Electricians who build and look after small power distribution boards need to isolate a three-phase circuit and change its fuses by hand, without tools and without touching live metal. The product is a three-pole fuse disconnector for 10x38 cylindrical fuses, mounted on a DIN rail. All three poles open and close together. It is switched only with the load off, and the fuse alone breaks a fault of up to 50 kA. The fuses are sold separately.

It works in dry indoor enclosures, in rows beside modular breakers and often fed by a pin busbar. The unit must stay open by itself while fuses are changed. A blown fuse must show from the front while the unit is shut and live. The insulation must be V-0.

This is a middle-priced product, so cost matters but does not rule. The maker is a wiring-device firm with a tool room, machining, presses, plastics moulding, plating, joining, printing and assembly lines. It has the usual suppliers of castings, rubber, glass, electronics, springs and fasteners.

| Target | Limit |
|---|---|
| Yearly volume | 100,000 |
| Rail | IEC 60715 TH 35-7.5, lips 1 mm thick |
| Fuse | caps 10.3 ±0.1 x 10 mm, length 38 to 38.6 mm, 3 W each |
| Busbar pin pitch | 17.8 mm |
| Width | 54 mm at most |
| Panel cutout for the front | 46 mm high |
| Reach before the rail seat | 70 mm shut, 85 mm open |
| Height, with anything drawn out for removal | 100 mm at most |
| Mass | 200 g at most |
| Rating | 500 V, 50 Hz, 16 A |
| Air gap at each open break | 5.5 mm at least |
| Hand force to open or shut, fuses in | 60 N at most |
| Wires | 1 to 25 mm², tightened to 2.5 N m |
| Touch protection | IP20 |

The designer's answer:

**What the brief comes down to**

A 10.3 mm fuse has to fit in a pole 17.8 mm wide, so about 3.7 mm is left on each side for insulation, clips and moving parts. The main loads are:
- 60 N at the grip.
- 2.5 N m on each terminal. On an M5 thread that clamps with about T/(0.2d) = 2.5/(0.2 x 0.005) = 2,500 N.
- 9 W of heat from three fuses.

**1. Three like poles, each in two half shells**

One housing for all three poles, drawn from the front, would need undercuts for every contact slot and terminal pocket. I split each pole down its middle instead. The ribs and slots then lie along the mould's draw, no core goes deeper than 9 mm, and two walls separate neighbouring poles. At 300,000 poles a year, one pair of moulds is well used. The material is PA6 V0, with side walls of 1.8 mm, thinned to 1.4 mm by a shallow air channel between poles.

**2. A fuse that tilts out**

A straight drawer has to bring the back of the fuse, about 25 mm from the rail seat, past a nose 50 mm deep. A grip at 60 mm would then end at 85 mm, with nothing in hand, and the hand would take the whole clip force.

A tilting carrier gives leverage. The grip's tip is 36 mm from the pivot, while the clips act at about 23 and 13 mm. The pivot is 39 mm before the seat and 7.5 mm below the middle, on hubs 6.8 mm across. The carrier swings 67 degrees. The open bore then slopes down inwards at 30 degrees, and the fuse is pushed in endwise down to its floor.

The housing's roof is an arc of 28.9 mm about the pivot. The far corner of a 38 mm fuse sweeps √(25² + 13.65²) = 28.5 mm, so the roof keeps the fuse on its floor. A 38.6 mm fuse sweeps 29.0 mm and uses 0.1 mm of the hubs' play, which is too tight.

**3. Clips that also carry the current**

Each contact is one strip of silvered CuCr1Zr, 0.8 mm thick, with two jaws and a terminal tail. This alloy conducts well and yields at about 450 MPa. The tail's 7 x 0.8 mm section carries 16/5.6 = 2.9 A/mm².

After the knees are rounded, the upper jaws each give about 0.12 mm on a nominal cap and the lower ones about 0.2 mm. As plain cantilevers (3EIδ/L³) they press with about 15 N and 6 N. A stainless spring clamped over each pair adds force and keeps it up when the copper is warm.

The upper jaws are short and stiff, which leaves little choice in their gap. If they gave 0.08 mm, a cap of 10.2 mm would leave each only 0.03 mm, and strip cannot be formed that closely. At 0.12 mm such a cap leaves 0.07 mm and about 9 N. A cap of 10.4 mm bends each jaw by 0.17 mm, which puts 3Etδ/(2L²) = 3 x 128,000 x 0.8 x 0.17/(2 x 9²) = about 320 MPa on its root. The yield of 450 MPa is reached at 0.24 mm, so the forming may err by 0.07 mm upwards. The same error downwards would leave the copper no force on a cap of 10.2 mm, so a closer limit must be worked out before release.

**4. Staying shut, staying open**

A tongue on each carrier's cover clicks into a notch in the roof and holds an empty carrier shut. When the carrier is open, a pawl cut from its drum drops behind a ramp in the nose. No return spring is needed.

Steel dowels of 3 x 16 mm join neighbouring grips. The grips' webs are 17.8 − 1.4 = 16.4 mm apart, so a dowel cannot work out.

**5. A terminal whose cage moves, not its screw**

A screw pressing straight on the wire would cut thin strands and sink about 5 mm between a thick wire and a thin one. Here the screw turns in place with its tip on the contact's tail, and draws a steel cage forward. The wire is squeezed between the cage's floor and the back of the tail. The cage opens 7.2 mm and closes right up, in nine turns of 0.8 mm. The head is 7.6 mm across behind a 6.6 mm well, so the screw stays in.

**6. Seeing a blown fuse**

Two sprung strips touch the caps, with a neon lamp and a 1 megohm resistor in series between them. A sound fuse shorts them. A blown one leaves (500 − 90) V/1 MΩ = 0.4 mA to light the lamp behind a clear window. At 230 V it is 0.14 mA, so the glow is weaker.

**7. Holding the rail and the poles**

A fixed hook takes the upper lip. A sprung acetal latch wedges behind the lower one. Sprung arms park each latch when it is drawn, so one screwdriver frees all three in turn. Four snap-in connectors join the poles.

**8. Closing the shells without metal**

Rivets would put metal through the pole close to live parts. Ultrasonic welding adds none. Four hollow spigots and the seam lips melt into the other shell with 0.2 mm of interference. The price is that a pole cannot be opened for repair.

**Making**

- Shells: two-plate moulds drawn along the rail, with 1 degree of draft.
- Carrier: PA6 V0, parted on its web, with slides for the fuse bore and the window. The grip is cored from both sides to a 1.4 mm web, which saves mass and avoids sink marks.
- Cover, window, latch, connectors: moulded, with snap arms kept thin enough to bend.
- Contacts, backing springs, lamp strips: blanked and formed. Contacts are silvered and lamp strips tinned.
- Cage: blanked, folded, tapped through its lapped ends, case hardened, zinc plated.
- Screw: cold headed, thread rolled, hardened, zinc plated.
- Latch spring: coiled from 0.4 mm wire.
- Bought: neon lamps, resistors, dowels.

**Assembly**

1. Clip the backing springs on, pass the tails through the cages and run the screws in.
2. Solder lamp, resistor and strips in a jig. Snap the window into the carrier, press the indicator in and snap the cover on.
3. Put the spring on the latch. Lay terminals, carrier and latch in the left shell.
4. Fit the right shell and weld.
5. Join three poles with connectors and dowels, then test and mark.

**Check against the brief**

Two changes called for below are not yet in the model: it still has the roof too low and the cage of too thin a strip.

- Volume: met; every process suits 100,000 a year.
- Rail: met; the recess is 35.5 mm. The hook leaves 1.2 mm, so deep rails with 1.5 mm lips do not fit.
- Fuse: met for a length of 38 mm, which clears the roof by 0.4 mm. Missed for a length of 38.6 mm: with caps of 10.4 mm it sweeps √(25.6² + 13.7²) = 29.03 mm under a roof of 28.9 mm. That takes 0.13 mm of the hubs' 0.15 mm of play, and a small moulding error could make the carrier jam. Before the shells' moulds are cut, the roof must be raised clear of the longest and thickest fuse, without weakening the tongue's hold in its notch. How is to be worked out, as the nose's wall above is only 22.5 − (28.9 − 7.5) = 1.1 mm and must not get thinner. Nor can the fuse simply sit lower, as its foot stands less than 0.1 mm above the tube round the lower front hole. Grip to be tested on caps of 10.2 mm, where the copper alone presses with about 9 N at each upper jaw and 5 N at each lower one. This is the weakest point of the current path, and a loose cap can overheat.
- Pin pitch: met, 17.8 mm.
- Width: met, 53.4 of 54 mm.
- Cutout: met; the nose is 45 mm high, the cutout 46 mm.
- Reach: met, 60.2 of 70 mm shut and 74.4 of 85 mm open, with 75.2 mm passed on the way.
- Height: met; 41.5 + 44 + 4.6 = 90.1 of 100 mm with latches drawn.
- Mass: met, 166 of 200 g.
- Rating and 50 kA: current density is sound; temperature rise and the fault test are to be tested.
- Air gap: met, 6.5 mm at the lower clip and 7.3 mm or more at the upper, against 5.5 mm.
- Hand force: to be tested; estimated below 50 N on nominal caps. Upper jaws that give 0.12 mm rather than 0.08 mm cost about 4.5 N a cap, or 3 x 4.5 x 23/36 = 9 N of this at the grip. Three fuses with caps of 10.4 mm add about 12 N more and could pass the limit, so the test is to be made with these too. Their force must first be worked out, and the jaws' ramps made flatter if it exceeds 60 N.
- Staying open: to be tested; estimated to hold against 3 to 7 N at the grip.
- Wires: the 7 x 7.2 mm throat and the cage's travel suit solid and stranded wires, at most 6.6 mm across at 25 mm². Fine-stranded ones can reach 7.8 mm and not enter; the buyer must be asked if they are needed. The 2.5 N m is not met as drawn, and is to be tested on a stronger cage. The cage's floor is the weak place: one wire bearing at mid-span gives FL/8Z = 2,500 x 8.2/(8 x 2.63) = about 980 MPa, far above the yield of the strip's soft core. A wire can then work loose and overheat, so the cage must be folded from thicker, stronger strip before release; its thickness is to be worked out, and it takes room from the terminal's pocket and from the gap to a test finger.
- IP20: to be tested on the stronger cage; a test finger in a wire entry is estimated to stop only 0.8 mm from the cage as drawn, and the thicker strip must not use that up. The finger must also be tried with the carriers open, as the clips on the supply side stay live.
- Blown-fuse signal: to be tested for brightness at 230 V. It needs a load connected; whether that suffices is a question for the buyer.
- V-0: specified for the shells, carrier, cover, window and connectors, but not yet shown at their thinnest parts, such as the cover's 0.8 mm hooks; the grades' certificates must cover these. The acetal latch is not V-0; it sits at the rail, with a wall of the shell between it and live metal.
- Middle price: not costed.

design.py (build123d, millimetres) builds the pieces and their assembly, and ends with product, the parts list, where each made piece names the folder of its shop programs. Its other words: bodies: what moves as one, the first standing still; joins: how the copies of a body hold; joints: a tree, each at 0 in the pose drawn; holds_by: the pair that keeps a setting, or hand, or load; stops: copies that meet at the end of a range; couples: gears, screws, belts and cables; followers: pushed along until they touch; springs: their two ends; order: each copy with the way it comes from, and how far; show: about six seconds of the product at work; stands: false if it is held, hung or bolted down; mounted: what a wall, door or bench holds; limbs: a latch, tab or flap that bends as part of its piece; yearly: how many are made in a year; spec: the ratings, loads, sizes and flows of such a product; tools: tool points with their payload. Part 1 of 2:

FILE: design.py
from math import cos, radians, sin, tan

from build123d import *


# A pole's side view: forward from the rail seat, and up from the rail's middle.
SIDE = Plane((0, 0, 0), x_dir=(0, -1, 0), z_dir=(-1, 0, 0))
LEFT, RIGHT = BOTH = (-1, 1)
POLES, PITCH = 3, 17.8  # DIN 43880 modules
HALF = PITCH / 2
DRAFT, CORE_DRAFT, PLAY, WALL = 1, 0.6, 0.2, 1.2
ROOM = HALF - 1.8  # seam to side wall

# Shell
TOP, SHOULDER, BACK = 40, 37.2, -5.4
NOSE, CHIN = 45 / 2, 50.2  # DIN 43880 nose
LIP, NOTCH, CHEEK, BEAK = (52.9, 19.7), (47.3, 8.1), (52.4, 3.6, 20), (55, -3)
RAIL, RAIL_LIP = 35.5 / 2, 1.2  # foot for an IEC 60715 TH 35 rail
OUTLINE = [(0, TOP, 0.6), (SHOULDER, TOP, 0.8), (SHOULDER, NOSE), (49.2, NOSE, 7), LIP, NOTCH, CHEEK, (*BEAK, 2),
           (CHIN, -15.6), (CHIN, -NOSE), (SHOULDER, -NOSE), (SHOULDER, -TOP, 0.8), (BACK, -TOP, 1),
           (BACK, -19, 1), (-4.3, -RAIL), (0, -RAIL), (0, RAIL), (-RAIL_LIP, RAIL), (-2, 16.2),
           (BACK, 16.2, 1), (BACK, 33, 1)]
PIVOT, HUB, HUB_BORE, SWING = (39, -7.5), 6.8, 4.5, 67
HOLE, HOLE_WAIST, HOLE_SEAT, HOLE_REAR, HOLE_FRONT, HOLE_UP = 3.2, 2.7, 5, 4.7, 31.6, 24.2
HOLE_SECTION = [(0, 0), (0, HOLE_WAIST / 2), (ROOM - 0.1, HOLE / 2), (HALF - 0.9, HOLE_SEAT / 2 - 0.1),
                (HALF, HOLE_SEAT / 2), (HALF, 0)]
BOSS_REAR, BOSS_FRONT, SPIGOT, SPIGOT_LONG = 6.6, 5.2, 4.3, 2.5
LAP, SHEAR = 0.75, 0.2  # spigots and lips reach so far into the other shell's walls, and melt there
BAND, BAND_DEEP = (8.2, 32.5), 0.4  # chimney between poles
SCOOP, SCOOP_DEEP = [(32.3, 41), (30.5, 35), (27, 32.2), (13.4, 32.2), (10.2, 35), (8.4, 41)], 1.5
SLOTS, SLOT_WIDE, SLOT_FOOT = [(24.3, 1.3), (20.3, 7.4), (16.3, 11.5)], 1.8, -10.5
VENTS, VENT_PITCH, VENT, VENT_DEEP = [(27.1, TOP), (27.1, -TOP), (43.4, NOSE)], 3.1, (5.6, 1.6), 3.6
LINK_AT, LINK_SEAT, LINK_HOLE, LINK_SUNK, LINK_LEDGE = (23.7, 26.5), (8, 3), (4.8, 1.7), 0.9, 3
SEAL_AT, SEAL = (50.2, -11.3), 1.4
COLLAR_TOP, COLLAR_HALF, COLLAR_LUG, COLLAR_LUG_HALF = TOP + 1.5, 5.7, 0.8, 2.6
COLLAR = [(4.8, TOP - 0.5), (19, TOP - 0.5), (17.9, COLLAR_TOP), (6, COLLAR_TOP)]
WELL, WELL_RING, RELIEF, GROOVE, GROOVE_PITCH = 6.6, 8.7, 0.4, 1.9, 3.2

# Terminal screw with cross and slot
SCREW_UP, THREAD, LEAD, SHANK, HEAD, HEAD_HIGH, HEAD_ROUND = 32, 5, 0.8, 13, 7.6, 3, 0.8
CROSS, CROSS_DEEP, DRIVE, DRIVE_DEEP, DISH, DISH_DEEP = 5, 2, 1, 1.2, 4.2, 1.6
SCREW_TURNS = (25, 65, 50, 20, 70, 40)

# Terminal for 1 to 25 mm2 or a pin comb at 17.8
TAIL, TAIL_WIDE, TAIL_END, TAIL_NECK, TAIL_NOTCH = 17.4, 7, 38.6, 5.4, (35.5, 37.4)
CONTACT_T, CONTACT_R = 0.8, 1.6
TAIL_FACE = TAIL + CONTACT_T
HEAD_TOP = TAIL_FACE + SHANK + HEAD_HIGH
CAGE_T, CAGE_R, CAGE_LONG, MOUTH, CAGE_TRAVEL = 1.5, 0.8, 7, 8.2, 7.2
CAGE_SIDE, CAGE_FLOOR, CAGE_NUT = (MOUTH + CAGE_T) / 2, CONTACT_T + CAGE_TRAVEL + CAGE_T / 2, 2 * CAGE_T + 0.02
CAGE = [(MOUTH / 2 - CAGE_R, -CAGE_T / 2), (-CAGE_SIDE, -CAGE_T / 2), (-CAGE_SIDE, CAGE_FLOOR), (CAGE_SIDE, CAGE_FLOOR),
        (CAGE_SIDE, CAGE_T / 2 - CAGE_NUT), (-CAGE_SIDE, CAGE_T / 2 - CAGE_NUT)]
APRON_WIDE, APRON_LONG, APRON_UP = 5.4, CAGE_TRAVEL - 1, (CAGE_LONG + CAGE_T) / 2 + CAGE_R + 0.05
APRON = [(-CAGE_FLOOR, 0), (-CAGE_FLOOR, APRON_UP), (CAGE_T / 2 - CAGE_FLOOR - APRON_LONG, APRON_UP)]

# Clips for the caps of an IEC 60269-2 fuse 10x38
FUSE_CAP, FUSE_LONG, FUSE_AXIS, FUSE_FOOT = 10.3, 38, -8.5, -13  # its place is from the pivot
LEAN = 7  # shut, the fuse leans back and stands just above the lower front hole's tube
SHUT = Pos(*PIVOT) * Rot(0, 0, LEAN)
UPPER_CLIP = (19.5, 12.1, 90 + LEAN, 9, 0.2)  # forward, off the middle, tilt, reach to the cap, each jaw's grip
LOWER_CLIP = (17.3, 20.2, 90 - LEAN, 14.3, 0.3)
CLIP_WIDE, JAW_ROOT, JAW_RAMP, JAW_TIP, JAW_FLARE = 5.6, 5.95, 3.2, 6.15, 1.8
BACKING_T, BACKING_R, BACKING_WIDE = 0.5, CONTACT_R + CONTACT_T, 5
BACKING_OFF = (CONTACT_T + BACKING_T) / 2
BACKING = [(JAW_ROOT + BACKING_OFF + 0.05, BACKING_OFF), (JAW_ROOT + BACKING_OFF - 0.1, -5.7)]

# Grip, when shut
GRIP = [(60.4, 22.9, 1), LIP, NOTCH, CHEEK, (54.6, -1.8), (55.9, -1.2), (57, -1.2), (57.3, 0.3), (56, 0.6),
        (57.3, 6.4), (58.7, 6.4)]
GRIP_HOLLOW = [(59.2, 21.1), (53.7, 18.8), (48.6, 8.4), (51.6, 5.8), (56, 7.6), (57.7, 7.6)]

# Carrier, from the pivot: across and along the fuse
CARRIER_HALF, GRIP_HALF, SPINE_HALF, GUARD_HALF, WEB = ROOM - PLAY, HALF - 0.15, 4.2, 3.3, 1.4
OPEN = SWING - LEAN
DRUM, PARTITION, HUB_JACKET = 12.9, -4.8, 3
HEEL = -DRUM * cos(radians(OPEN))  # below this the carrier passes between the lower jaws
TIE_AT, TIE, TIE_LONG, TIE_TIGHT, TIE_SEAT = (15.9, 11.6), 3, 16, 0.08, 4.5
DECK_LINE = [(12.5, 18.3), (3.4, 19.4), (PARTITION, 21.7)]
ARCH, ARCHES, SPINE_EDGE, SPINE_BACK = 6.8, [(10.5, 14), (HEEL, -3.5)], FUSE_AXIS - 4, -16
STIRRUP = [(SPINE_BACK, FUSE_FOOT + 2), (SPINE_BACK, FUSE_FOOT - WALL), (-12, FUSE_FOOT - WALL), (-11.4, FUSE_FOOT - 0.5),
           (-11.4, FUSE_FOOT + 2)]
PAWL_ROOT, PAWL_GAP, PAWL_ANGLE, PAWL, PAWL_THICK = (-1.2, -12.2), 1.2, -45, 2.8, 1.3  # holds it open
PAWL_RELIEF = [(PAWL_ROOT[0], -DRUM), (PAWL_ROOT[0], -5, 1.5), (8.8, -5), (8.8, HEEL), (DRUM, HEEL), (DRUM, -DRUM)]
GUARD = [(-14.3, 13.6), (-17.1, 17.7), (-18.2, 16.8), (-15.1, 12.3), (-14.3, 12.3)]
CORINGS = [[(10.2, 4.6), (15.2, 4.6), (13.5, 9), (10.2, 13)], [(9.5, -2), (12.3, -2), (11.5, -3.5), (9.5, -3.5)]]
TONGUE_WIDE, TONGUE_ROOT, CURL_AT, CURL = 6, 7.4, (-1.9, 28.45), 1.4
TONGUE_SLIT = 0.5  # the slits are wide enough for the mould's steel
TONGUE = [(8.8, 18.35), (8.8, 19.9), (0.6, 20.9, 7), (-0.6, 28.5), (-2, 28.2), (-0.8, 19.5, 8.4)]
HOOK_AT, HOOK_WIDE, HOOK_THICK, HOOK_CATCH, HOOK_END, BARB = 4.7, 2.4, 0.8, 15.3, 13.9, 0.35

# Blown-fuse indicator; each strip has a walled pocket of its own
BAY, BAY_HALF, BAY_FLOOR = (-1.9, 8.9), CARRIER_HALF - WALL, 11
STRIP_T, STRIP_R, STRIP_EDGE, STRIP_WIDE, FOOT_WIDE, FOOT_END, STRIP_UP, STRIP_TIGHT = 0.4, 0.8, 3, 1.3, 2.4, 1.5, 7, 0.06
STRIP = [(0.9, 3.7), (0.9, 0), (-1.6, 0), (-1.6, 2.2), (-3.7, 5.5), (-5.1, 11.8), (-3.5, 13.6)]
FOOT_FRONT, FOOT_HIGH, FOOT_REAR = *STRIP[0], STRIP[2][0]
FOOT_SIDE, FOOT_AT = STRIP_EDGE + FOOT_WIDE / 2, (FOOT_FRONT + FOOT_REAR) / 2
WINDOW, WINDOW_UP, WINDOW_SEAT = (10.8, 4), 1.2, 13.2
TUNNEL, WINDOW_LEG, WINDOW_WALL, WINDOW_CATCH, WINDOW_BARB = (8.6, 3), 4.1, 1.1, 8.2, 0.55
WINDOW_FACE = Plane.XZ.rotated((90 - OPEN, 0, 0)).offset(DRUM - 0.3)
LAMP_AT, LAMP, LAMP_LONG, WIRE, WIRE_TOP = 6.2, 4, 10, 0.5, 17.8
LAMP_FOOT = WINDOW_UP - LAMP_LONG / 2
RESISTOR, RESISTOR_LONG, RESISTOR_UP = 2.4, 6.3, 12

# Rail latch, whose nose wedges the rail's lip
LATCH_HALF, LATCH_FRONT, LATCH_BACK, LATCH_STEP, LATCH_FOOT, LATCH_TRAVEL = 5.7, 0.4, -4.1, -3.1, -44, 4.6
SOLE = -TOP + WALL
STOP_HALF, LATCH_WAIST, LATCH_NECK, LATCH_SLOT = 2.7, -25, -1.6, (-2.6, 2.6, -42.5, -41.1)
LATCH_STOP = SOLE + LATCH_TRAVEL + STOP_HALF * tan(radians(DRAFT))
LATCH = [(-1.35, -15), (-1.7, -15), (LATCH_BACK, -17.4), (LATCH_BACK, LATCH_WAIST), (LATCH_STEP, LATCH_WAIST),
         (LATCH_STEP, -41.7), (-5, -41.8, 0.6), (-5, -43.4, 0.6), (LATCH_STEP, -43.5), (-2.5, LATCH_FOOT),
         (LATCH_FRONT, LATCH_FOOT, 1), (LATCH_FRONT, -TOP - 0.1), (LATCH_NECK, -TOP - 0.1), (LATCH_NECK, LATCH_WAIST),
         (LATCH_FRONT, LATCH_WAIST), (LATCH_FRONT, -18), (-0.6, -18)]
CATCH_ROOT, CATCH_END, CATCH_ARM, CATCH_SLIT = -25.5, -36.9, 1.8, 1  # sprung arms park each latch while the next is drawn
CATCH = [(LATCH_HALF, -35.4), (LATCH_HALF + 0.7, -35.7), (LATCH_HALF + 0.7, -36), (LATCH_HALF, CATCH_END)]
LUG_TOP, LUG_THICK, PIP, SPRING, SPRING_WIRE, SPRING_FREE = -27, 1.6, 1.6, 3.2, 0.4, 11.8
SPRING_AT, SPRING_LONG = LATCH_NECK + PLAY + SPRING / 2, LUG_TOP - LUG_THICK - SOLE
SPRING_ROOM = SPRING_AT + SPRING / 2 + PLAY
LATCH_CHANNEL = [(LATCH_FRONT + PLAY, PLAY - RAIL), (LATCH_BACK - PLAY, PLAY - RAIL), (LATCH_BACK - PLAY, SOLE),
                 (LATCH_STEP - PLAY, SOLE), (LATCH_STEP - PLAY, LATCH_FOOT), (LATCH_NECK + PLAY, LATCH_FOOT),
                 (LATCH_NECK + PLAY, SOLE), (LATCH_FRONT + PLAY, SOLE)]

# Rooms of the shell
SILL, LEDGE, BULKHEAD, DUCT, FRONT_WALL = PIVOT[1] - DRUM, 24.5, 27, 19.6, SHOULDER - WALL
BAY_IN, BAY_OUT = SCREW_UP - CAGE_LONG / 2 - 0.25, SCREW_UP + CAGE_LONG / 2 + 0.25
TAIL_PLAY = 0.15
TAIL_SLOT = (TAIL - TAIL_PLAY, TAIL_FACE + TAIL_PLAY)
ROOF = 28.9  # an arc about the pivot, which keeps the fuse on its floor
DETENT = [(35.3, 20), (34, 22.45, 1), (28, 19.15)]  # the tongue's notch in it
PAWL_RAMP = [(HOLE_FRONT, -22.2), (PIVOT[0], -20.75), (40.5, WALL - NOSE)]
CHAMBER = [(58, 17.7), (47, 20.8, 25), (41, 21.3), *DETENT, (23.6, 14.8), (24.35, 8.45), (17.75, 7.65), (15.4, BULKHEAD),
           (HOLE_REAR, BULKHEAD), (HOLE_REAR, HOLE_UP), (WALL, 22), (WALL, -16.5), (2, -18), (2, -HOLE_UP),
           (HOLE_REAR, -BULKHEAD), (15.8, -BULKHEAD), (14.5, -16.3), (18.4, -15.8), (19.4, -LEDGE), (HOLE_FRONT, -LEDGE),
           *PAWL_RAMP, (47.5, WALL - NOSE), (48.5, SILL), (58, SILL)]
HOLLOWS = [[(BACK + WALL, 19), (0, 19), (0, 26), (SPRING_ROOM, BAY_IN), (SPRING_ROOM, -SOLE), (0.6, -SOLE), (BACK + WALL, 32.6)],
           [(20.7, 16.8), (28.4, 21.1), (28.4, LEDGE), (19.7, LEDGE)]]
ENTRY, CAGE_ROOM = TAIL - CAGE_TRAVEL, MOUTH / 2 + CAGE_T + PLAY
NECK_ROOM, TAIL_ROOM = TAIL_NECK / 2 + TAIL_PLAY, TAIL_WIDE / 2 + TAIL_PLAY
APRON_END, APRON_ROOM = ENTRY - APRON_LONG - PLAY, SCREW_UP + APRON_UP + CAGE_T / 2 + PLAY
LINK_ROOM = (LINK_AT[1] - LINK_HOLE[1] / 2 - 0.1, LINK_AT[1] + LINK_HOLE[1] / 2 + 0.1)
TERMINAL_ROOMS = [  # rear, front, inner, outer, depth from the seam
    (ENTRY - CAGE_T - PLAY, HEAD_TOP + PLAY, BAY_IN, BAY_OUT, CAGE_ROOM),  # cage
    (TAIL_FACE + SHANK - 0.5, HEAD_TOP + PLAY, SCREW_UP - HEAD / 2 - PLAY, SCREW_UP + HEAD / 2 + PLAY, HEAD / 2),  # screw head
    (APRON_END, ENTRY + 2, BAY_OUT - 0.5, APRON_ROOM, APRON_WIDE / 2 + PLAY),  # the cage's apron
    (APRON_END, ENTRY - CAGE_T - PLAY - WALL, BAY_IN, APRON_ROOM, CAGE_ROOM),
    (DUCT, FRONT_WALL, BAY_OUT + WALL, -SOLE, CAGE_ROOM),  # duct to the vents
    (29.5, 32, BAY_OUT - 1, BAY_OUT + 1.5, MOUTH / 2),
    (34.4, FRONT_WALL, NOSE + 0.5, BULKHEAD, ROOM),  # coring before the front holes
    (*TAIL_SLOT, BAY_IN, TAIL_END + PLAY, NECK_ROOM),  # the contact's notched tail
    (*TAIL_SLOT, TAIL_NOTCH[1] - PLAY, TAIL_END + PLAY, TAIL_ROOM),
    (LINK_AT[0] - 2.55, LINK_AT[0] + 2.55, *LINK_ROOM, ROOM),  # a closed tube for the connectors, wider at their barbs
    (LINK_AT[0] - 3.4, LINK_AT[0] + 3.4, *LINK_ROOM, LINK_LEDGE)]
# The wire's throat is too narrow for an IEC 60529 finger, and its ramps lead a thin wire onto the tail
THROAT = [(0, ENTRY), (2.4, ENTRY + 0.05), (3.5, ENTRY + 1.2), (3.5, TAIL - 2), (NECK_ROOM, TAIL - 0.1), (0, TAIL - 0.05)]
FUNNEL, FUNNEL_DEEP = [(0, 6.8), (3.9, 6.88), (5, 8.03), (5, TAIL - 2), (4.35, TAIL - 0.1), (0, TAIL)], 0.7
LAPS = [  # lips along the left shell's seam: rear, front, inner, outer, height, the side of their room, the ends that have them
    (APRON_END - 1, APRON_END, BAY_IN, APRON_ROOM + 1, SPIGOT_LONG, (1, -1), BOTH),
    (APRON_END, ENTRY - 1, APRON_ROOM, APRON_ROOM + 1, SPIGOT_LONG, (0, -1), BOTH),
    (DUCT, FRONT_WALL, -SOLE, LAP - SOLE, WALL, (0, -1), BOTH),
    (FRONT_WALL, FRONT_WALL + LAP, NOSE + 0.5, BULKHEAD, WALL, (-1, 0), BOTH),
    (WALL - LAP, WALL, -16.5, 17.5, WALL, (1, 0), [1]),
    (SHOULDER, 47, 20, NOSE - WALL + LAP, WALL, (0, -1), [1]),
    (41, 47, NOSE - WALL, NOSE - WALL + LAP, WALL, (0, -1), [-1])]


def shape(corners):
    """A face from its corners; a third number rounds that corner."""
    with BuildSketch() as sketch:
        with BuildLine():
            Polyline([c[:2] for c in corners], close=True)
        make_face()
        for c in corners:
            if len(c) == 3:
                fillet(sketch.vertices().sort_by_distance((*c[:2], 0))[0], c[2])
    return sketch.sketch


def panel(a0, a1, b0, b1):
    return shape([(a0, b0), (a1, b0), (a1, b1), (a0, b1)])


def disc(at, across):
    return Pos(*at) * Face(Wire.make_circle(across / 2))


def polar(radius, angle):
    return radius * cos(radians(angle)), radius * sin(radians(angle))


def both_legs(leg):
    return [(-x, z) for x, z in reversed(leg)] + leg


def bent(path, thick, radius):
    """The edge view of a strip that is bent along its middle line."""
    with BuildSketch() as sketch:
        with BuildLine():
            FilletPolyline(path, radius=radius + thick / 2)
        trace(line_width=thick)
    return sketch.sketch


def drafted(sketch, plane, start, end, mode=Mode.ADD, angle=DRAFT):
    """Extrudes a sketch from start to end off a plane, narrowing by the mould's draft."""
    base, way = plane.offset(start), plane.z_dir * (end - start)
    prisms = [Solid.extrude(base * face, way) for face in sketch.faces()]
    add([p.draft(p.faces().filter_by(plane, reverse=True), Plane(base.origin, z_dir=way), angle) for p in prisms], mode=mode)


def pad(sketch, sides, end, start=0, mode=Mode.ADD):
    """A drafted feature of the side view, from start to end off the seam."""
    for side in sides:
        drafted(sketch, SIDE, -side * start, -side * end, mode)


def pocket(sketch, sides, end, start=0):
    pad(sketch, sides, end, start, Mode.SUBTRACT)


def shell_outside(side):
    """A half pole, still solid, with all that is sunk into it from the side."""
    s = [side]
    with BuildPart() as part:
        pad(shape(OUTLINE), s, HALF)
        chamfer(part.faces().sort_by(Axis.X)[0 if side == LEFT else -1].edges(), 0.2)
        for end in BOTH:
            collar = shape([(d, end * h) for d, h in COLLAR])
            pad(collar, s, COLLAR_HALF)
            pad(Pos(COLLAR_LUG, 0) * collar, s, COLLAR_LUG_HALF)
        with BuildSketch(mode=Mode.PRIVATE) as band:
            add(panel(*BAND, -TOP - 2, TOP + 2))
            for at, radius in ((HOLE_FRONT, 3.7), (HOLE_REAR, 5)):
                with Locations((at, HOLE_UP), (at, -HOLE_UP)):
                    Circle(radius, mode=Mode.SUBTRACT)
            fillet(band.vertices().filter_by_position(Axis.Y, -TOP, TOP), 2)
        pocket(band.sketch, s, HALF - BAND_DEEP, HALF)
        for end in BOTH:
            pocket(shape([(d, end * h) for d, h in SCOOP]), s, HALF - SCOOP_DEEP, HALF)
            # Seat, lead-in and hole for a pole connector
            link = Pos(LINK_AT[0], end * LINK_AT[1])
            with BuildSketch(mode=Mode.PRIVATE) as seat:
                SlotOverall(*LINK_SEAT)
            pocket(link * seat.sketch, s, HALF - LINK_SUNK, HALF)
            for off, flare in ((HALF - LINK_SUNK, 1.6), (ROOM, 0)):
                with BuildSketch(SIDE.offset(-side * off) * link):
                    Rectangle(LINK_HOLE[0] + flare, LINK_HOLE[1])
            loft(ruled=True, mode=Mode.SUBTRACT)
        with BuildSketch(mode=Mode.PRIVATE) as vents:
            with Locations(VENTS), GridLocations(VENT_PITCH, 0, 3, 1):
                SlotOverall(*VENT, rotation=90)
        pocket(vents.sketch, s, HALF - VENT_DEEP, HALF)
        with BuildSketch(mode=Mode.PRIVATE) as openings:
            add([disc(PIVOT, HUB + 0.3), disc(SEAL_AT, SEAL)])
            for at, top in SLOTS if side == RIGHT else []:
                with Locations((at, (top + SLOT_FOOT) / 2)):
                    SlotOverall(top - SLOT_FOOT, SLOT_WIDE, rotation=90)
        pocket(openings.sketch, s, ROOM, HALF)
        # Groove for the sealing wire
        with BuildSketch(SIDE.offset(-side * HALF)):
            with Locations((SEAL_AT[0] + 2, SEAL_AT[1])):
                SlotCenterToCenter(4, SEAL + 0.2)
        extrude(amount=0.7, both=True, mode=Mode.SUBTRACT)
        # Four countersunk holes right through
        for at in (HOLE_REAR, HOLE_FRONT):
            for end in BOTH:
                with BuildSketch(Plane.XY.shift_origin((0, -at, 0)).offset(end * HOLE_UP)):
                    add(shape([(side * x, radius) for x, radius in HOLE_SECTION]))
                revolve(axis=Axis((0, -at, end * HOLE_UP), (1, 0, 0)), mode=Mode.SUBTRACT)
        if side == RIGHT:  # three grooves beside each screw
            with BuildSketch(Plane.XZ.offset(SHOULDER)):
                with Locations((HALF, SCREW_UP), (HALF, -SCREW_UP)), GridLocations(0, GROOVE_PITCH, 1, 3):
                    Trapezoid(GROOVE + 0.2, 14, 90 - DRAFT, rotation=90)
                with GridLocations(0, 2 * SCREW_UP, 1, 2):
                    Circle(WELL_RING / 2 + 0.9, mode=Mode.SUBTRACT)
            extrude(amount=-RELIEF - 0.1, mode=Mode.SUBTRACT)
    return part.part


def make_shell(side):
    s = [side]
    with BuildPart() as part:
        add(shell_outside(side))
        with BuildSketch(mode=Mode.PRIVATE) as rooms:
            add([shape(corners) for corners in (CHAMBER, *HOLLOWS)])
            add(SHUT * panel(-15, 15, 24, TOP) & disc(PIVOT, 2 * ROOF))
            for end, (forward, up, *_) in zip(BOTH, (LOWER_CLIP, UPPER_CLIP)):
                seat = panel(-CONTACT_T / 2 - BACKING_T - TAIL_PLAY, 8, -CLIP_WIDE / 2 - PLAY, CLIP_WIDE / 2 + PLAY)
                add(Pos(forward, end * up) * Rot(0, 0, LEAN) * seat)
            for at, boss in ((HOLE_FRONT, BOSS_FRONT), (HOLE_REAR, BOSS_REAR)):
                with Locations((at, HOLE_UP), (at, -HOLE_UP)):
                    Circle(boss / 2, mode=Mode.SUBTRACT)
        pocket(rooms.sketch, s, ROOM)
        # The rib that screens the upper clip from the side slots lets the carrier's guard by
        pocket(SHUT * panel(-18, -12, 17, 20), s, GUARD_HALF + 0.3)
        for rear, front, inner, outer, deep in TERMINAL_ROOMS:
            pocket(panel(rear, front, inner, outer) + panel(rear, front, -outer, -inner), s, deep)
        for end, clip in zip(BOTH, (LOWER_CLIP, UPPER_CLIP)):
            tail = [(d, end * h) for d, h in tail_path(clip, BAY_IN + 1)]
            pocket(shape([(d + way * (CONTACT_T / 2 + TAIL_PLAY), h) for way in BOTH for d, h in tail[::way]]), s, CAGE_ROOM)
            for up, corners in ((BAY_OUT - 1, THROAT), (COLLAR_TOP - FUNNEL_DEEP, THROAT), (COLLAR_TOP, FUNNEL)):
                with BuildSketch(Plane.XY.offset(end * up)):
                    add(shape([(side * x, -d) for x, d in corners]))
            loft(ruled=True, mode=Mode.SUBTRACT)
        with Locations(Plane.XZ.offset(SHOULDER)), GridLocations(0, 2 * SCREW_UP, 1, 2):
            CounterBoreHole(WELL / 2, WELL_RING / 2, RELIEF, 4)
        pocket(shape(LATCH_CHANNEL), s, LATCH_HALF + PLAY)
        pocket(panel(LATCH_STEP - 2 * PLAY, LATCH_NECK + PLAY, SOLE - 0.4, CATCH[0][1] + 0.5), s, ROOM, LATCH_HALF + PLAY)
        pocket(panel(0, SPRING_ROOM, SOLE, LUG_TOP), s, SPRING / 2 + PLAY)
        # Hollow spigots and lips are the weld's shear joints, and overlap the seam
        for at in [(forward, end * HOLE_UP) for forward in (HOLE_REAR, HOLE_FRONT) for end in BOTH]:
            if side == LEFT:
                pad(disc(at, SPIGOT) - disc(at, HOLE_WAIST), [RIGHT], SPIGOT_LONG)
            else:
                pocket(disc(at, SPIGOT - 2 * SHEAR), s, SPIGOT_LONG + PLAY)
        for rear, front, inner, outer, high, (forward, outward), places in LAPS:
            for end in places:
                lip = panel(rear, front, end * inner, end * outer) - rooms.sketch
                if side == LEFT:
                    extrude(SIDE * lip, high, (1, 0, 0))
                else:
                    extrude(SIDE * Pos(forward * SHEAR, end * outward * SHEAR) * lip, high + PLAY, (1, 0, 0), mode=Mode.SUBTRACT)
    return part.part


def make_left_shell():
    return make_shell(LEFT)


def make_right_shell():
    return make_shell(RIGHT)


def carrier_bore(top=45):
    """The fuse's bore, the lamp's bay and the pockets and channels for its strips, all open upward."""
    with BuildPart() as part:
        drafted(disc((0, -FUSE_AXIS), FUSE_CAP + PLAY), Plane.XY, FUSE_FOOT, top, angle=-CORE_DRAFT)
        for half, rear, front, floor in ((BAY_HALF - 0.1, *BAY, BAY_FLOOR), (5.2, LAMP_AT - 2.3, LAMP_AT + 2.1, LAMP_FOOT),
                                         (STRIP_EDGE - 1.4, BAY[0] + PLAY, LAMP_AT, HUB / 2)):
            drafted(panel(-half, half, -front, -rear), Plane.XY, floor, top, angle=-CORE_DRAFT)
        for side, floor in ((LEFT, STRIP_UP - FOOT_HIGH), (RIGHT, STRIP_UP - STRIP_T / 2)):
            with BuildSketch(Plane.XY.offset(floor)) as seat:
                with Locations((side * FOOT_SIDE, -FOOT_AT)):
                    Rectangle(FOOT_WIDE + PLAY, FOOT_FRONT - FOOT_REAR + STRIP_T - STRIP_TIGHT)
            extrude(amount=3)
            drafted(seat.sketch_local, Plane.XY, floor + 3, BAY_FLOOR, angle=-CORE_DRAFT)
        for side, front, floor in ((LEFT, -HUB_JACKET - PLAY, HEEL - 1), (LEFT, FOOT_REAR, 0), (RIGHT, FOOT_REAR, STRIP_UP)):
            channel = panel(side * (STRIP_EDGE - 0.15), side * (STRIP_EDGE + STRIP_WIDE + 0.1), -front, -FUSE_AXIS - 2.5)
            drafted(channel, Plane.XY, floor, top, angle=-CORE_DRAFT)
        Cylinder(HUB_JACKET, PITCH, rotation=(0, 90, 0), mode=Mode.SUBTRACT)
    return part.part


def window_bore(front=35):
    """The window's seat and the light's way to it."""
    with BuildPart() as part:
        for size, start in (([side + PLAY for side in WINDOW], WINDOW_SEAT), (TUNNEL, LAMP_AT)):
            with BuildSketch(mode=Mode.PRIVATE) as oval:
                with Locations((0, WINDOW_UP)):
                    SlotOverall(*size)
            drafted(oval.sketch, Plane.XZ, start, front, angle=-CORE_DRAFT)
    return part.part


def make_carrier():
    from_pivot = SHUT.inverse()
    with BuildPart() as part:
        # Two arches and a spine round the fuse, cut away where the jaws pass
        pad(panel(SPINE_BACK, SPINE_EDGE, FUSE_FOOT, ARCHES[0][0] + 1), BOTH, SPINE_HALF)
        pad(shape(STIRRUP), BOTH, GUARD_HALF)
        for low, high in ARCHES:
            pad(panel(SPINE_BACK, -HUB_JACKET, low, high), BOTH, CARRIER_HALF)
        with BuildSketch():
            SlotCenterToCenter(-2 * FUSE_AXIS, 2 * ARCH, rotation=90)
        extrude(amount=FUSE_LONG, both=True, mode=Mode.INTERSECT)
        pad(shape(GUARD), BOTH, GUARD_HALF)
        # Body; its flat front lands on the sill when open
        toe = Vector(polar(DRUM, OPEN - 90))
        brow = toe + polar(12.5, OPEN)
        pad(shape([(PARTITION, HEEL), (toe.X, toe.Y), (brow.X, brow.Y), (15.8, 17.9), *DECK_LINE[1:]]), BOTH, CARRIER_HALF)
        pad(panel(PARTITION, DRUM, -DRUM - 1, 0) & disc((0, 0), 2 * DRUM), BOTH, SPINE_HALF)
        pad(disc(polar(DRUM, PAWL_ANGLE), PAWL), BOTH, CARRIER_HALF)
        pad(from_pivot * shape(GRIP), BOTH, GRIP_HALF)
        pad(disc((0, 0), HUB), BOTH, GRIP_HALF, CARRIER_HALF)
        # Grip and body are cored from both sides
        with BuildSketch(mode=Mode.PRIVATE) as hollows:
            add([*map(shape, CORINGS), from_pivot * shape(GRIP_HOLLOW)])
            add(disc(TIE_AT, TIE + 2), mode=Mode.SUBTRACT)
        pocket(hollows.sketch, BOTH, WEB / 2, GRIP_HALF)
        # The drum's rim is cut free as a pawl, whose bead drops behind a ramp in the nose's floor
        with BuildSketch(mode=Mode.PRIVATE) as relief:
            Circle(DRUM - PAWL_THICK)
            add(shape(PAWL_RELIEF), mode=Mode.INTERSECT)
            add(panel(LAMP_AT, 2 * DRUM, HEEL - PAWL_GAP, HEEL + PLAY))
        pocket(relief.sketch, BOTH, 0, CARRIER_HALF)
        pocket(panel(PARTITION, 0, HEEL - 1.2, HEEL + 1.8), [LEFT], STRIP_EDGE - PLAY, CARRIER_HALF)  # frees the lower strip's tip
        pocket(disc((0, 0), HUB_BORE), BOTH, 0, GRIP_HALF)
        pocket(disc(TIE_AT, TIE + 0.2), BOTH, TIE_SEAT, GRIP_HALF)
        pocket(from_pivot * disc(SEAL_AT, SEAL), BOTH, 0, CARRIER_HALF)
        with BuildSketch(SIDE):
            add(disc(TIE_AT, TIE - 1))
            add(panel(HOOK_AT - HOOK_WIDE / 2 - 0.1, HOOK_AT + HOOK_WIDE / 2 + 0.1, HOOK_END, HOOK_CATCH + 0.05))
        extrude(amount=HALF, both=True, mode=Mode.SUBTRACT)
        # Seats for the tie pins, which are captive between the webs of two grips
        for side in BOTH:
            with BuildSketch(SIDE.offset(side * WEB / 2)):
                add(disc(TIE_AT, TIE - TIE_TIGHT))
            extrude(amount=side * HALF, mode=Mode.SUBTRACT)
        add([carrier_bore(), window_bore()], mode=Mode.SUBTRACT)
    return part.part


def make_cover():
    """Shuts the lamp's bay; its curled tongue clicks into the roof's notch."""
    front, knee, rear = DECK_LINE
    with BuildPart() as part:
        with BuildSketch(SIDE):
            add(shape([front, knee, rear, (rear[0] - 0.4, rear[1]), (rear[0] - 0.2, rear[1] + WALL, 0.7),
                       (knee[0], knee[1] + WALL, 20), (front[0], front[1] + WALL)]))
        extrude(amount=CARRIER_HALF, both=True)
        with BuildSketch():
            add(disc((0, -FUSE_AXIS), FUSE_CAP + 0.9))
            add(panel(-TONGUE_WIDE / 2 - TONGUE_SLIT, TONGUE_WIDE / 2 + TONGUE_SLIT, -TONGUE_ROOT, -FUSE_AXIS))
        extrude(amount=TOP, mode=Mode.SUBTRACT)
        with BuildSketch(SIDE):
            add([shape(TONGUE), disc(CURL_AT, 2 * CURL)])
        extrude(amount=TONGUE_WIDE / 2, both=True)
        with BuildSketch(Plane.XZ.offset(HOOK_AT)):
            leg = BAY_HALF - 0.1
            add(shape([(leg - HOOK_THICK, knee[1]), (leg, knee[1]), (leg, HOOK_CATCH), (BAY_HALF + BARB, HOOK_CATCH),
                       (BAY_HALF + BARB, HOOK_CATCH - 0.4), (leg - 0.1, HOOK_END), (leg - HOOK_THICK + 0.1, HOOK_END)]))
            mirror(about=Plane.YZ)
        extrude(amount=HOOK_WIDE / 2, both=True)
    return part.part


def make_window():
    """An oval lens with two barbed legs, which snap behind the wall of the lamp's bay"""
    with BuildPart() as part:
        with BuildSketch(mode=Mode.PRIVATE) as oval:
            with Locations((0, WINDOW_UP)):
                SlotOverall(*WINDOW)
        drafted(oval.sketch, Plane.XZ, WINDOW_SEAT, WINDOW_SEAT + 5, angle=-CORE_DRAFT)
        split(bisect_by=WINDOW_FACE, keep=Keep.BOTTOM)
        with BuildSketch(Plane.XY.offset(WINDOW_UP)):
            leg, barb, root, catch = WINDOW_LEG, WINDOW_LEG + WINDOW_BARB, -WINDOW_SEAT, -WINDOW_CATCH
            add(shape([(leg - WINDOW_WALL, root), (leg, root), (leg, catch), (barb, catch), (barb, catch + 0.4),
                       (leg - 0.1, catch + 1.6), (leg - WINDOW_WALL, catch + 1.6)]))
            mirror(about=Plane.YZ)
        extrude(amount=WALL / 2, both=True)
    return part.part


def clip_seat(clip):
    forward, up, tilt = clip[:3]
    return Pos(0, -forward, up) * Rot(-tilt, 0, 0)


def jaw_path(clip):
    """A jaw's middle line: its knee lies along the cap, with a ramp on either side."""
    reach, grip = clip[3:]
    knee = (FUSE_CAP + CONTACT_T) / 2 - grip
    return [(JAW_ROOT, 0), (JAW_ROOT, JAW_RAMP - reach), (knee, -reach), (JAW_TIP, -reach - JAW_FLARE)]


def tail_path(clip, end=TAIL_END):
    """A contact's middle line in the side view, from the middle of the clip to the tail's tip."""
    (forward, up, tilt), tail = clip[:3], TAIL + CONTACT_T / 2
    return [(forward, up), (tail, up - (forward - tail) * tan(radians(tilt))), (tail, end)]


def make_contact(clip):
    with BuildPart() as part:
        with BuildSketch(clip_seat(clip) * Plane.XZ.location):
            add(bent(both_legs(jaw_path(clip)), CONTACT_T, CONTACT_R))
        extrude(amount=CLIP_WIDE / 2, both=True)
        with BuildSketch(SIDE):
            add(bent(tail_path(clip), CONTACT_T, CONTACT_R))
        extrude(amount=TAIL_WIDE / 2, both=True)
        with BuildSketch(Plane.XZ):
            add([panel(side * TAIL_NECK / 2, side * TAIL_WIDE, *TAIL_NOTCH) for side in BOTH])
        extrude(amount=SHOULDER, mode=Mode.SUBTRACT)
    return part.part


def make_upper_contact():
    return make_contact(UPPER_CLIP)


def make_lower_contact():
    return make_contact(LOWER_CLIP)


def make_backing_spring():
    with BuildPart() as part:
        with BuildSketch(Plane.XZ):
            add(bent(both_legs(BACKING), BACKING_T, BACKING_R))
        extrude(amount=BACKING_WIDE / 2, both=True)
    return part.part


def make_cage():
    """A folded frame, threaded through its lapped ends: the screw draws its floor, and the wire on it, against the tail"""
    with BuildPart() as part:
        with BuildSketch():
            add(bent(CAGE, CAGE_T, CAGE_R))
        extrude(amount=CAGE_LONG / 2, both=True)
        with BuildSketch(SIDE):  # the apron shuts the entry behind the floor
            add(bent(APRON, CAGE_T, CAGE_R))
        extrude(amount=APRON_WIDE / 2, both=True)
        with BuildSketch(Plane.XZ):
            Circle(THREAD / 2)
        extrude(amount=CAGE_NUT, mode=Mode.SUBTRACT)
    return part.part


def cross_recess():
    arm = [(CROSS / 2, -DRIVE / 2), (CROSS / 2, DRIVE / 2), (1.1, DRIVE / 2), polar(CROSS / 2, 45), (DRIVE / 2, 1.1)]
    return [(x * c - y * s, x * s + y * c) for c, s in ((1, 0), (0, 1), (-1, 0), (0, -1)) for x, y in arm]


def make_screw():
    with BuildPart() as part:
        with BuildSketch(Plane.XZ):
            add(shape([(0, -SHANK), (THREAD / 2, -SHANK), (THREAD / 2, 0), (HEAD / 2, 0, 0.2), (HEAD / 2, HEAD_HIGH, HEAD_ROUND),
                       (DISH / 2, HEAD_HIGH), (0, HEAD_HIGH - DISH_DEEP)]))
        revolve()
        with BuildSketch(Plane.XY.offset(HEAD_HIGH)):
            add(shape(cross_recess()))
        extrude(amount=CROSS_DEEP, both=True, mode=Mode.SUBTRACT)
        with Locations((0, 0, HEAD_HIGH)):
            Box(HEAD + 1, DRIVE, 2 * DRIVE_DEEP, mode=Mode.SUBTRACT)
    return part.part


def pip_window():
    """The mould's steel reaches through the latch's neck to form the back of the spring's pip."""
    with BuildPart() as part:
        window = panel(-PIP / 2 - PLAY, PIP / 2 + PLAY, SOLE + SPRING_LONG - PIP - PLAY, SOLE + SPRING_LONG)
        drafted(window, Plane.XZ, SPRING_AT - PIP / 2, LATCH_BACK, angle=-CORE_DRAFT)
    return part.part


def make_latch():
    with BuildPart() as part:
        with BuildSketch(SIDE):
            add(shape(LATCH))
        extrude(amount=LATCH_HALF, both=True)
        # Hollow back, the rib that stops it on the shells' sole, and the slot for a screwdriver
        drafted(panel(WALL - LATCH_HALF, LATCH_HALF - WALL, LATCH_WAIST + 1.5, -RAIL - 1.5), Plane.XZ, LATCH_BACK, LATCH_NECK, Mode.SUBTRACT)
        drafted(panel(-STOP_HALF, STOP_HALF, LATCH_STOP, LATCH_STOP + 2), Plane.XZ, LATCH_BACK, LATCH_NECK, angle=-CORE_DRAFT)
        for face in (LATCH_FRONT, BACK):
            drafted(panel(*LATCH_SLOT), Plane.XZ, LATCH_NECK, face, Mode.SUBTRACT, -DRAFT)
        # Parking arms, whose beads meet the shells' sole only beyond the stroke that the rail asks
        arm, inner, under = LATCH_HALF - CATCH_ARM, LATCH_HALF - CATCH_ARM - CATCH_SLIT, CATCH_END - CATCH_SLIT
        slit = [(arm, CATCH_ROOT, 0.4), (inner, CATCH_ROOT, 0.4), (inner, under, 0.8), (HALF, under), (HALF, CATCH_END), (arm, CATCH_END)]
        for side in BOTH:
            with BuildSketch(Plane.XZ.offset(LATCH_STEP)):
                add(shape([(side * x, z) for x, z in CATCH]))
            extrude(amount=LATCH_NECK - LATCH_STEP, dir=Plane.XZ.z_dir)
            drafted(shape([(side * x, *rest) for x, *rest in slit]), Plane.XZ, LATCH_NECK, LATCH_STEP, Mode.SUBTRACT, -DRAFT)
        # Lug and pip for the spring
        drafted(panel(-SPRING / 2, SPRING / 2, LUG_TOP - LUG_THICK, LUG_TOP), Plane.XZ, LATCH_NECK, SPRING_AT + SPRING / 2, angle=CORE_DRAFT)
        with Locations((0, -SPRING_AT, LUG_TOP - LUG_THICK)):
            Box(PIP, PIP, 2 * WALL)
        add(pip_window(), mode=Mode.SUBTRACT)
    return part.part


def make_latch_spring():
    with BuildPart() as part:
        with BuildSketch():
            Circle(SPRING / 2)
            Circle(SPRING / 2 - SPRING_WIRE, mode=Mode.SUBTRACT)
        extrude(amount=SPRING_LONG)
    return part.part


def make_connector():
    """An H with four barbed arms, which snaps into two neighbouring poles"""
    edge, reach = LINK_HOLE[0] / 2 - 0.05, HALF - LINK_LEDGE + 0.02
    with BuildPart() as part:
        with BuildSketch():
            add(shape([(0, 0), (0, edge + 1), (0.6, edge + 1), (0.6, edge), (reach, edge), (reach, edge + 0.65),
                       (reach + 0.3, edge + 0.65), (reach + 1.6, edge - 0.2), (reach + 1.6, edge - 0.8), (0.6, edge - 0.9, 0.4), (0.6, 0)]))
            mirror(about=Plane.YZ)
            mirror(about=Plane.XZ)
        extrude(amount=(LINK_HOLE[1] - PLAY) / 2, both=True)
    return part.part


def make_tie_pin():
    with BuildPart() as part:
        Cylinder(TIE / 2, TIE_LONG, align=(Align.CENTER, Align.CENTER, Align.MIN))
        chamfer(part.edges().filter_by(GeomType.CIRCLE), 0.3)
    return part.part


def make_lamp_strip():
    """A U-shaped foot, pressed into the carrier, and a sprung leg whose nose bears on a fuse cap"""
    with BuildPart() as part:
        with BuildSketch(SIDE.offset(-STRIP_EDGE - STRIP_WIDE / 2)):
            add(bent(STRIP, STRIP_T, STRIP_R))
        extrude(amount=STRIP_WIDE / 2, both=True)
        with BuildSketch(SIDE.offset(-FOOT_SIDE)):
            add(bent([*STRIP[:3], (FOOT_REAR, FOOT_END)], STRIP_T, STRIP_R))
        extrude(amount=FOOT_WIDE / 2, both=True)
    return part.part


def lead(*points):
    """A component's bent wire."""
    with BuildLine() as path:
        FilletPolyline(points, radius=WIRE)
    sweep(Plane(points[0], z_dir=Vector(points[1]) - points[0]) * disc((0, 0), WIRE), path.wire())


def make_lamp():
    with BuildPart() as part:
        with Locations((0, -LAMP_AT, LAMP_FOOT + LAMP_LONG / 2)):
            Cylinder(LAMP / 2, LAMP_LONG)
        fillet(part.edges().sort_by(Axis.Z)[0], 1.5)
        pinch, tag = LAMP_FOOT + LAMP_LONG, FOOT_FRONT - (STRIP_T + WIRE) / 2
        lead((1, -LAMP_AT, pinch), (1, -LAMP_AT, WIRE_TOP), (FOOT_SIDE, -tag, WIRE_TOP), (FOOT_SIDE, -tag, STRIP_UP + 1))
        lead((-1, -LAMP_AT, pinch), (-1, -LAMP_AT, WIRE_TOP), (WIRE - FOOT_SIDE, -3, WIRE_TOP), (WIRE - FOOT_SIDE, 0, WIRE_TOP))
    return part.part


def make_resistor():
    with BuildPart() as part:
        with Locations((-FOOT_SIDE, -FOOT_AT, RESISTOR_UP)):
            Cylinder(RESISTOR / 2, RESISTOR_LONG)
        fillet(part.edges().filter_by(GeomType.CIRCLE), 0.5)
        foot = STRIP_UP + (STRIP_T + WIRE) / 2
        lead((-STRIP_EDGE - FOOT_WIDE, -FOOT_AT, foot), (-FOOT_SIDE, -FOOT_AT, foot), (-FOOT_SIDE, -FOOT_AT, WIRE_TOP), (-FOOT_SIDE, -3, WIRE_TOP))
    return part.part

# Places in the product; odd copies of a terminal's pieces are at the top
MIDDLE = -LATCH_FOOT
poles = [Pos((n - (POLES - 1) / 2) * PITCH, 0, MIDDLE) for n in range(POLES)]
carriers = [pole * Pos(0, -PIVOT[0], PIVOT[1]) * Rot(OPEN, 0, 0) for pole in poles]
strips = [Pos(0, 0, STRIP_UP) * Rot(0, turn, 0) for turn in (0, 180)]
ends = [pole * Rot(0, turn, 0) for pole in poles for turn in (0, 180)]
clips = [end * clip_seat(clip) for end, clip in zip(ends, (UPPER_CLIP, LOWER_CLIP) * POLES)]
cages = [end * Pos(0, -TAIL_FACE, SCREW_UP) for end in ends]
springs = [pole * Pos(0, -SPRING_AT, SOLE) for pole in poles]
fuse = poles[1] * SIDE.location * SHUT * Pos(FUSE_AXIS, FUSE_FOOT + FUSE_LONG / 2)

if __name__ == "__main__":
    left_shell, right_shell, carrier, cover = make_left_shell(), make_right_shell(), make_carrier(), make_cover()
    upper_contact, lower_contact, backing = make_upper_contact(), make_lower_contact(), make_backing_spring()
    cage, screw, latch, spring = make_cage(), make_screw(), make_latch(), make_latch_spring()
    window, strip, lamp, resistor = make_window(), make_lamp_strip(), make_lamp(), make_resistor()
    connector, tie_pin = make_connector(), make_tie_pin()
    assembly = Compound(children=[
        *[at * left_shell for at in poles],  # Left shell
        *[at * right_shell for at in poles],  # Right shell
        *[at * carrier for at in carriers],  # Carrier
        *[at * cover for at in carriers],  # Cover
        *[at * window for at in carriers],  # Window
        *[at * lamp for at in carriers],  # Glow lamp
        *[at * resistor for at in carriers],  # Resistor
        *[at * place * strip for at in carriers for place in strips],  # Lamp strip
        *[at * upper_contact for at in ends[::2]],  # Upper contact
        *[at * lower_contact for at in ends[1::2]],  # Lower contact
        *[at * backing for at in clips],  # Backing spring
        *[at * cage for at in cages],  # Cage
        *[at * Pos(0, -SHANK, 0) * Rot(90, 0, turn) * screw for at, turn in zip(cages, SCREW_TURNS)],  # Terminal screw
        *[at * latch for at in poles],  # Rail latch
        *[at * spring for at in springs],  # Latch spring
        *[at * Pos(HALF, -LINK_AT[0], end * LINK_AT[1]) * connector for at in poles[:-1] for end in BOTH],  # Pole connector
        *[at * Pos(HALF - TIE_LONG / 2, -TIE_AT[0], TIE_AT[1]) * Rot(0, 90, 0) * tie_pin for at in carriers[:-1]],  # Tie pin
    ])

EACH, GAPS, TERMINALS = range(1, POLES + 1), range(1, POLES), range(1, 2 * POLES + 1)
CONTACT = {t: f"{'Upper' if t % 2 else 'Lower'} contact-{(t + 1) // 2}" for t in TERMINALS}
SHELLS = {"Left": LEFT, "Right": RIGHT}
SCREW_RANGE = 360 * CAGE_TRAVEL / LEAD
LIGHT_GREY, DARK_GREY = "#dcddd9 plastic", "#72787f plastic"


def made(folder, material, finish, **more):
    return {"folder": folder, "material": material, "finish": finish, **more}


def put(copies, way, travel):
    return {"put": copies, "from": way, "travel": travel}


def limb(name, copy, root, axis, angle, *box):
    return {"name": name, "of": copy, "at": root.position, "axis": axis, "range": [0, angle], "box": box}


def pole_steps(n):
    """Terminals, indicator, carrier and latch are built aside; then the shells shut them in."""
    pair, side = (2 * n - 1, 2 * n), [1, 0, 0]
    bore, face = [0, *polar(1, 90 + OPEN)], [0, *polar(1, 180 + OPEN)]
    return [
        *[{"group": f"terminal {t}", "steps": [
            {"put": [CONTACT[t]]}, put([f"Backing spring-{t}"], [0, *polar(1, -LEAN)], 12), put([f"Cage-{t}"], [0, 0, up], 14),
            put([f"Terminal screw-{t}"], [0, -1, 0], 15)]} for t, up in zip(pair, (1, -1))],
        {"group": f"indicator {n}", "steps": [
            {"put": [f"Glow lamp-{n}"]}, put([f"Lamp strip-{pair[0]}"], side, 10), put([f"Resistor-{n}"], [-1, 0, 0], 10),
            put([f"Lamp strip-{pair[1]}"], [-1, 0, 0], 10)]},
        {"group": f"carrier {n}", "steps": [
            {"put": [f"Carrier-{n}"]}, put([f"Window-{n}"], face, 10), put([f"@indicator {n}"], bore, 40), put([f"Cover-{n}"], bore, 12)]},
        {"group": f"sprung latch {n}", "steps": [
            {"put": [f"Rail latch-{n}"]}, {"put": [f"Latch spring-{n}"], "path": [[0, 0, -1.3], [0, -8, 0]]}]},
        {"group": f"pole {n}", "steps": [
            {"put": [f"Left shell-{n}"]}, *[put([f"@terminal {t}"], side, 20) for t in pair],
            put([f"@carrier {n}"], side, 20), put([f"@sprung latch {n}"], side, 20), put([f"Right shell-{n}"], side, 20)]}]


product = {
    "name": "3-pole 10x38 fuse disconnector",
    "yearly": 100000,
    "pieces": {
        "Left shell": made("left_shell", "PA6 V0", LIGHT_GREY),
        "Right shell": made("right_shell", "PA6 V0", LIGHT_GREY),
        "Carrier": made("carrier", "PA6 V0", DARK_GREY),
        "Cover": made("cover", "PA6 V0", DARK_GREY),
        "Window": made("window", "PC V0", "clear"),
        "Lamp strip": made("lamp_strip", "phosphor bronze", "tin", flexible=True),
        # The contacts are of age-hardened strip, which yields at 450 MPa; the temper isn't named
        "Upper contact": made("upper_contact", "copper CuCr1Zr", "silver", flexible=True),
        "Lower contact": made("lower_contact", "copper CuCr1Zr", "silver", flexible=True),
        "Backing spring": made("backing_spring", "stainless spring steel 301", "stainless steel", flexible=True),
        "Cage": made("cage", "steel DC01", "zinc steel", threads=[
            {"male": False, "d": THREAD, "pitch": LEAD, "from": [0, 0, 0], "to": [0, -CAGE_NUT, 0]}]),
        "Terminal screw": made("screw", "bolt steel 23MnB4", "zinc steel", threads=[
            {"male": True, "d": THREAD, "pitch": LEAD, "from": [0, 0, -SHANK], "to": [0, 0, -LEAD]}]),
        "Rail latch": made("latch", "acetal (POM)", "#e8391c plastic"),
        "Latch spring": made("latch_spring", "spring steel", "steel"),
        "Pole connector": made("connector", "PA6 V0", LIGHT_GREY),
        "Tie pin": {"bought": f"ISO2338 {TIE}x{TIE_LONG}"},
        "Glow lamp": {"bought": "neon glow lamp 4 x 10, 90 V 1 mA, wire leads", "material": "glass", "finish": "clear", "grams": 0.2},
        "Resistor": {"bought": "high-voltage resistor 1M 0.5 W, axial leads", "finish": "#6f9fc8 paint", "grams": 0.2},
    },
    "bodies": {
        "housing": ["Left shell-1"],
        "carriers": [*[f"{p}-{n}" for p in ("Carrier", "Cover", "Window", "Glow lamp", "Resistor") for n in EACH],
                     *[f"Lamp strip-{t}" for t in TERMINALS], *[f"Tie pin-{n}" for n in GAPS]],
        **{f"screw {t}": [f"Terminal screw-{t}"] for t in TERMINALS},
        **{f"cage {t}": [f"Cage-{t}"] for t in TERMINALS},
        **{f"latch {n}": [f"Rail latch-{n}"] for n in EACH},
    },
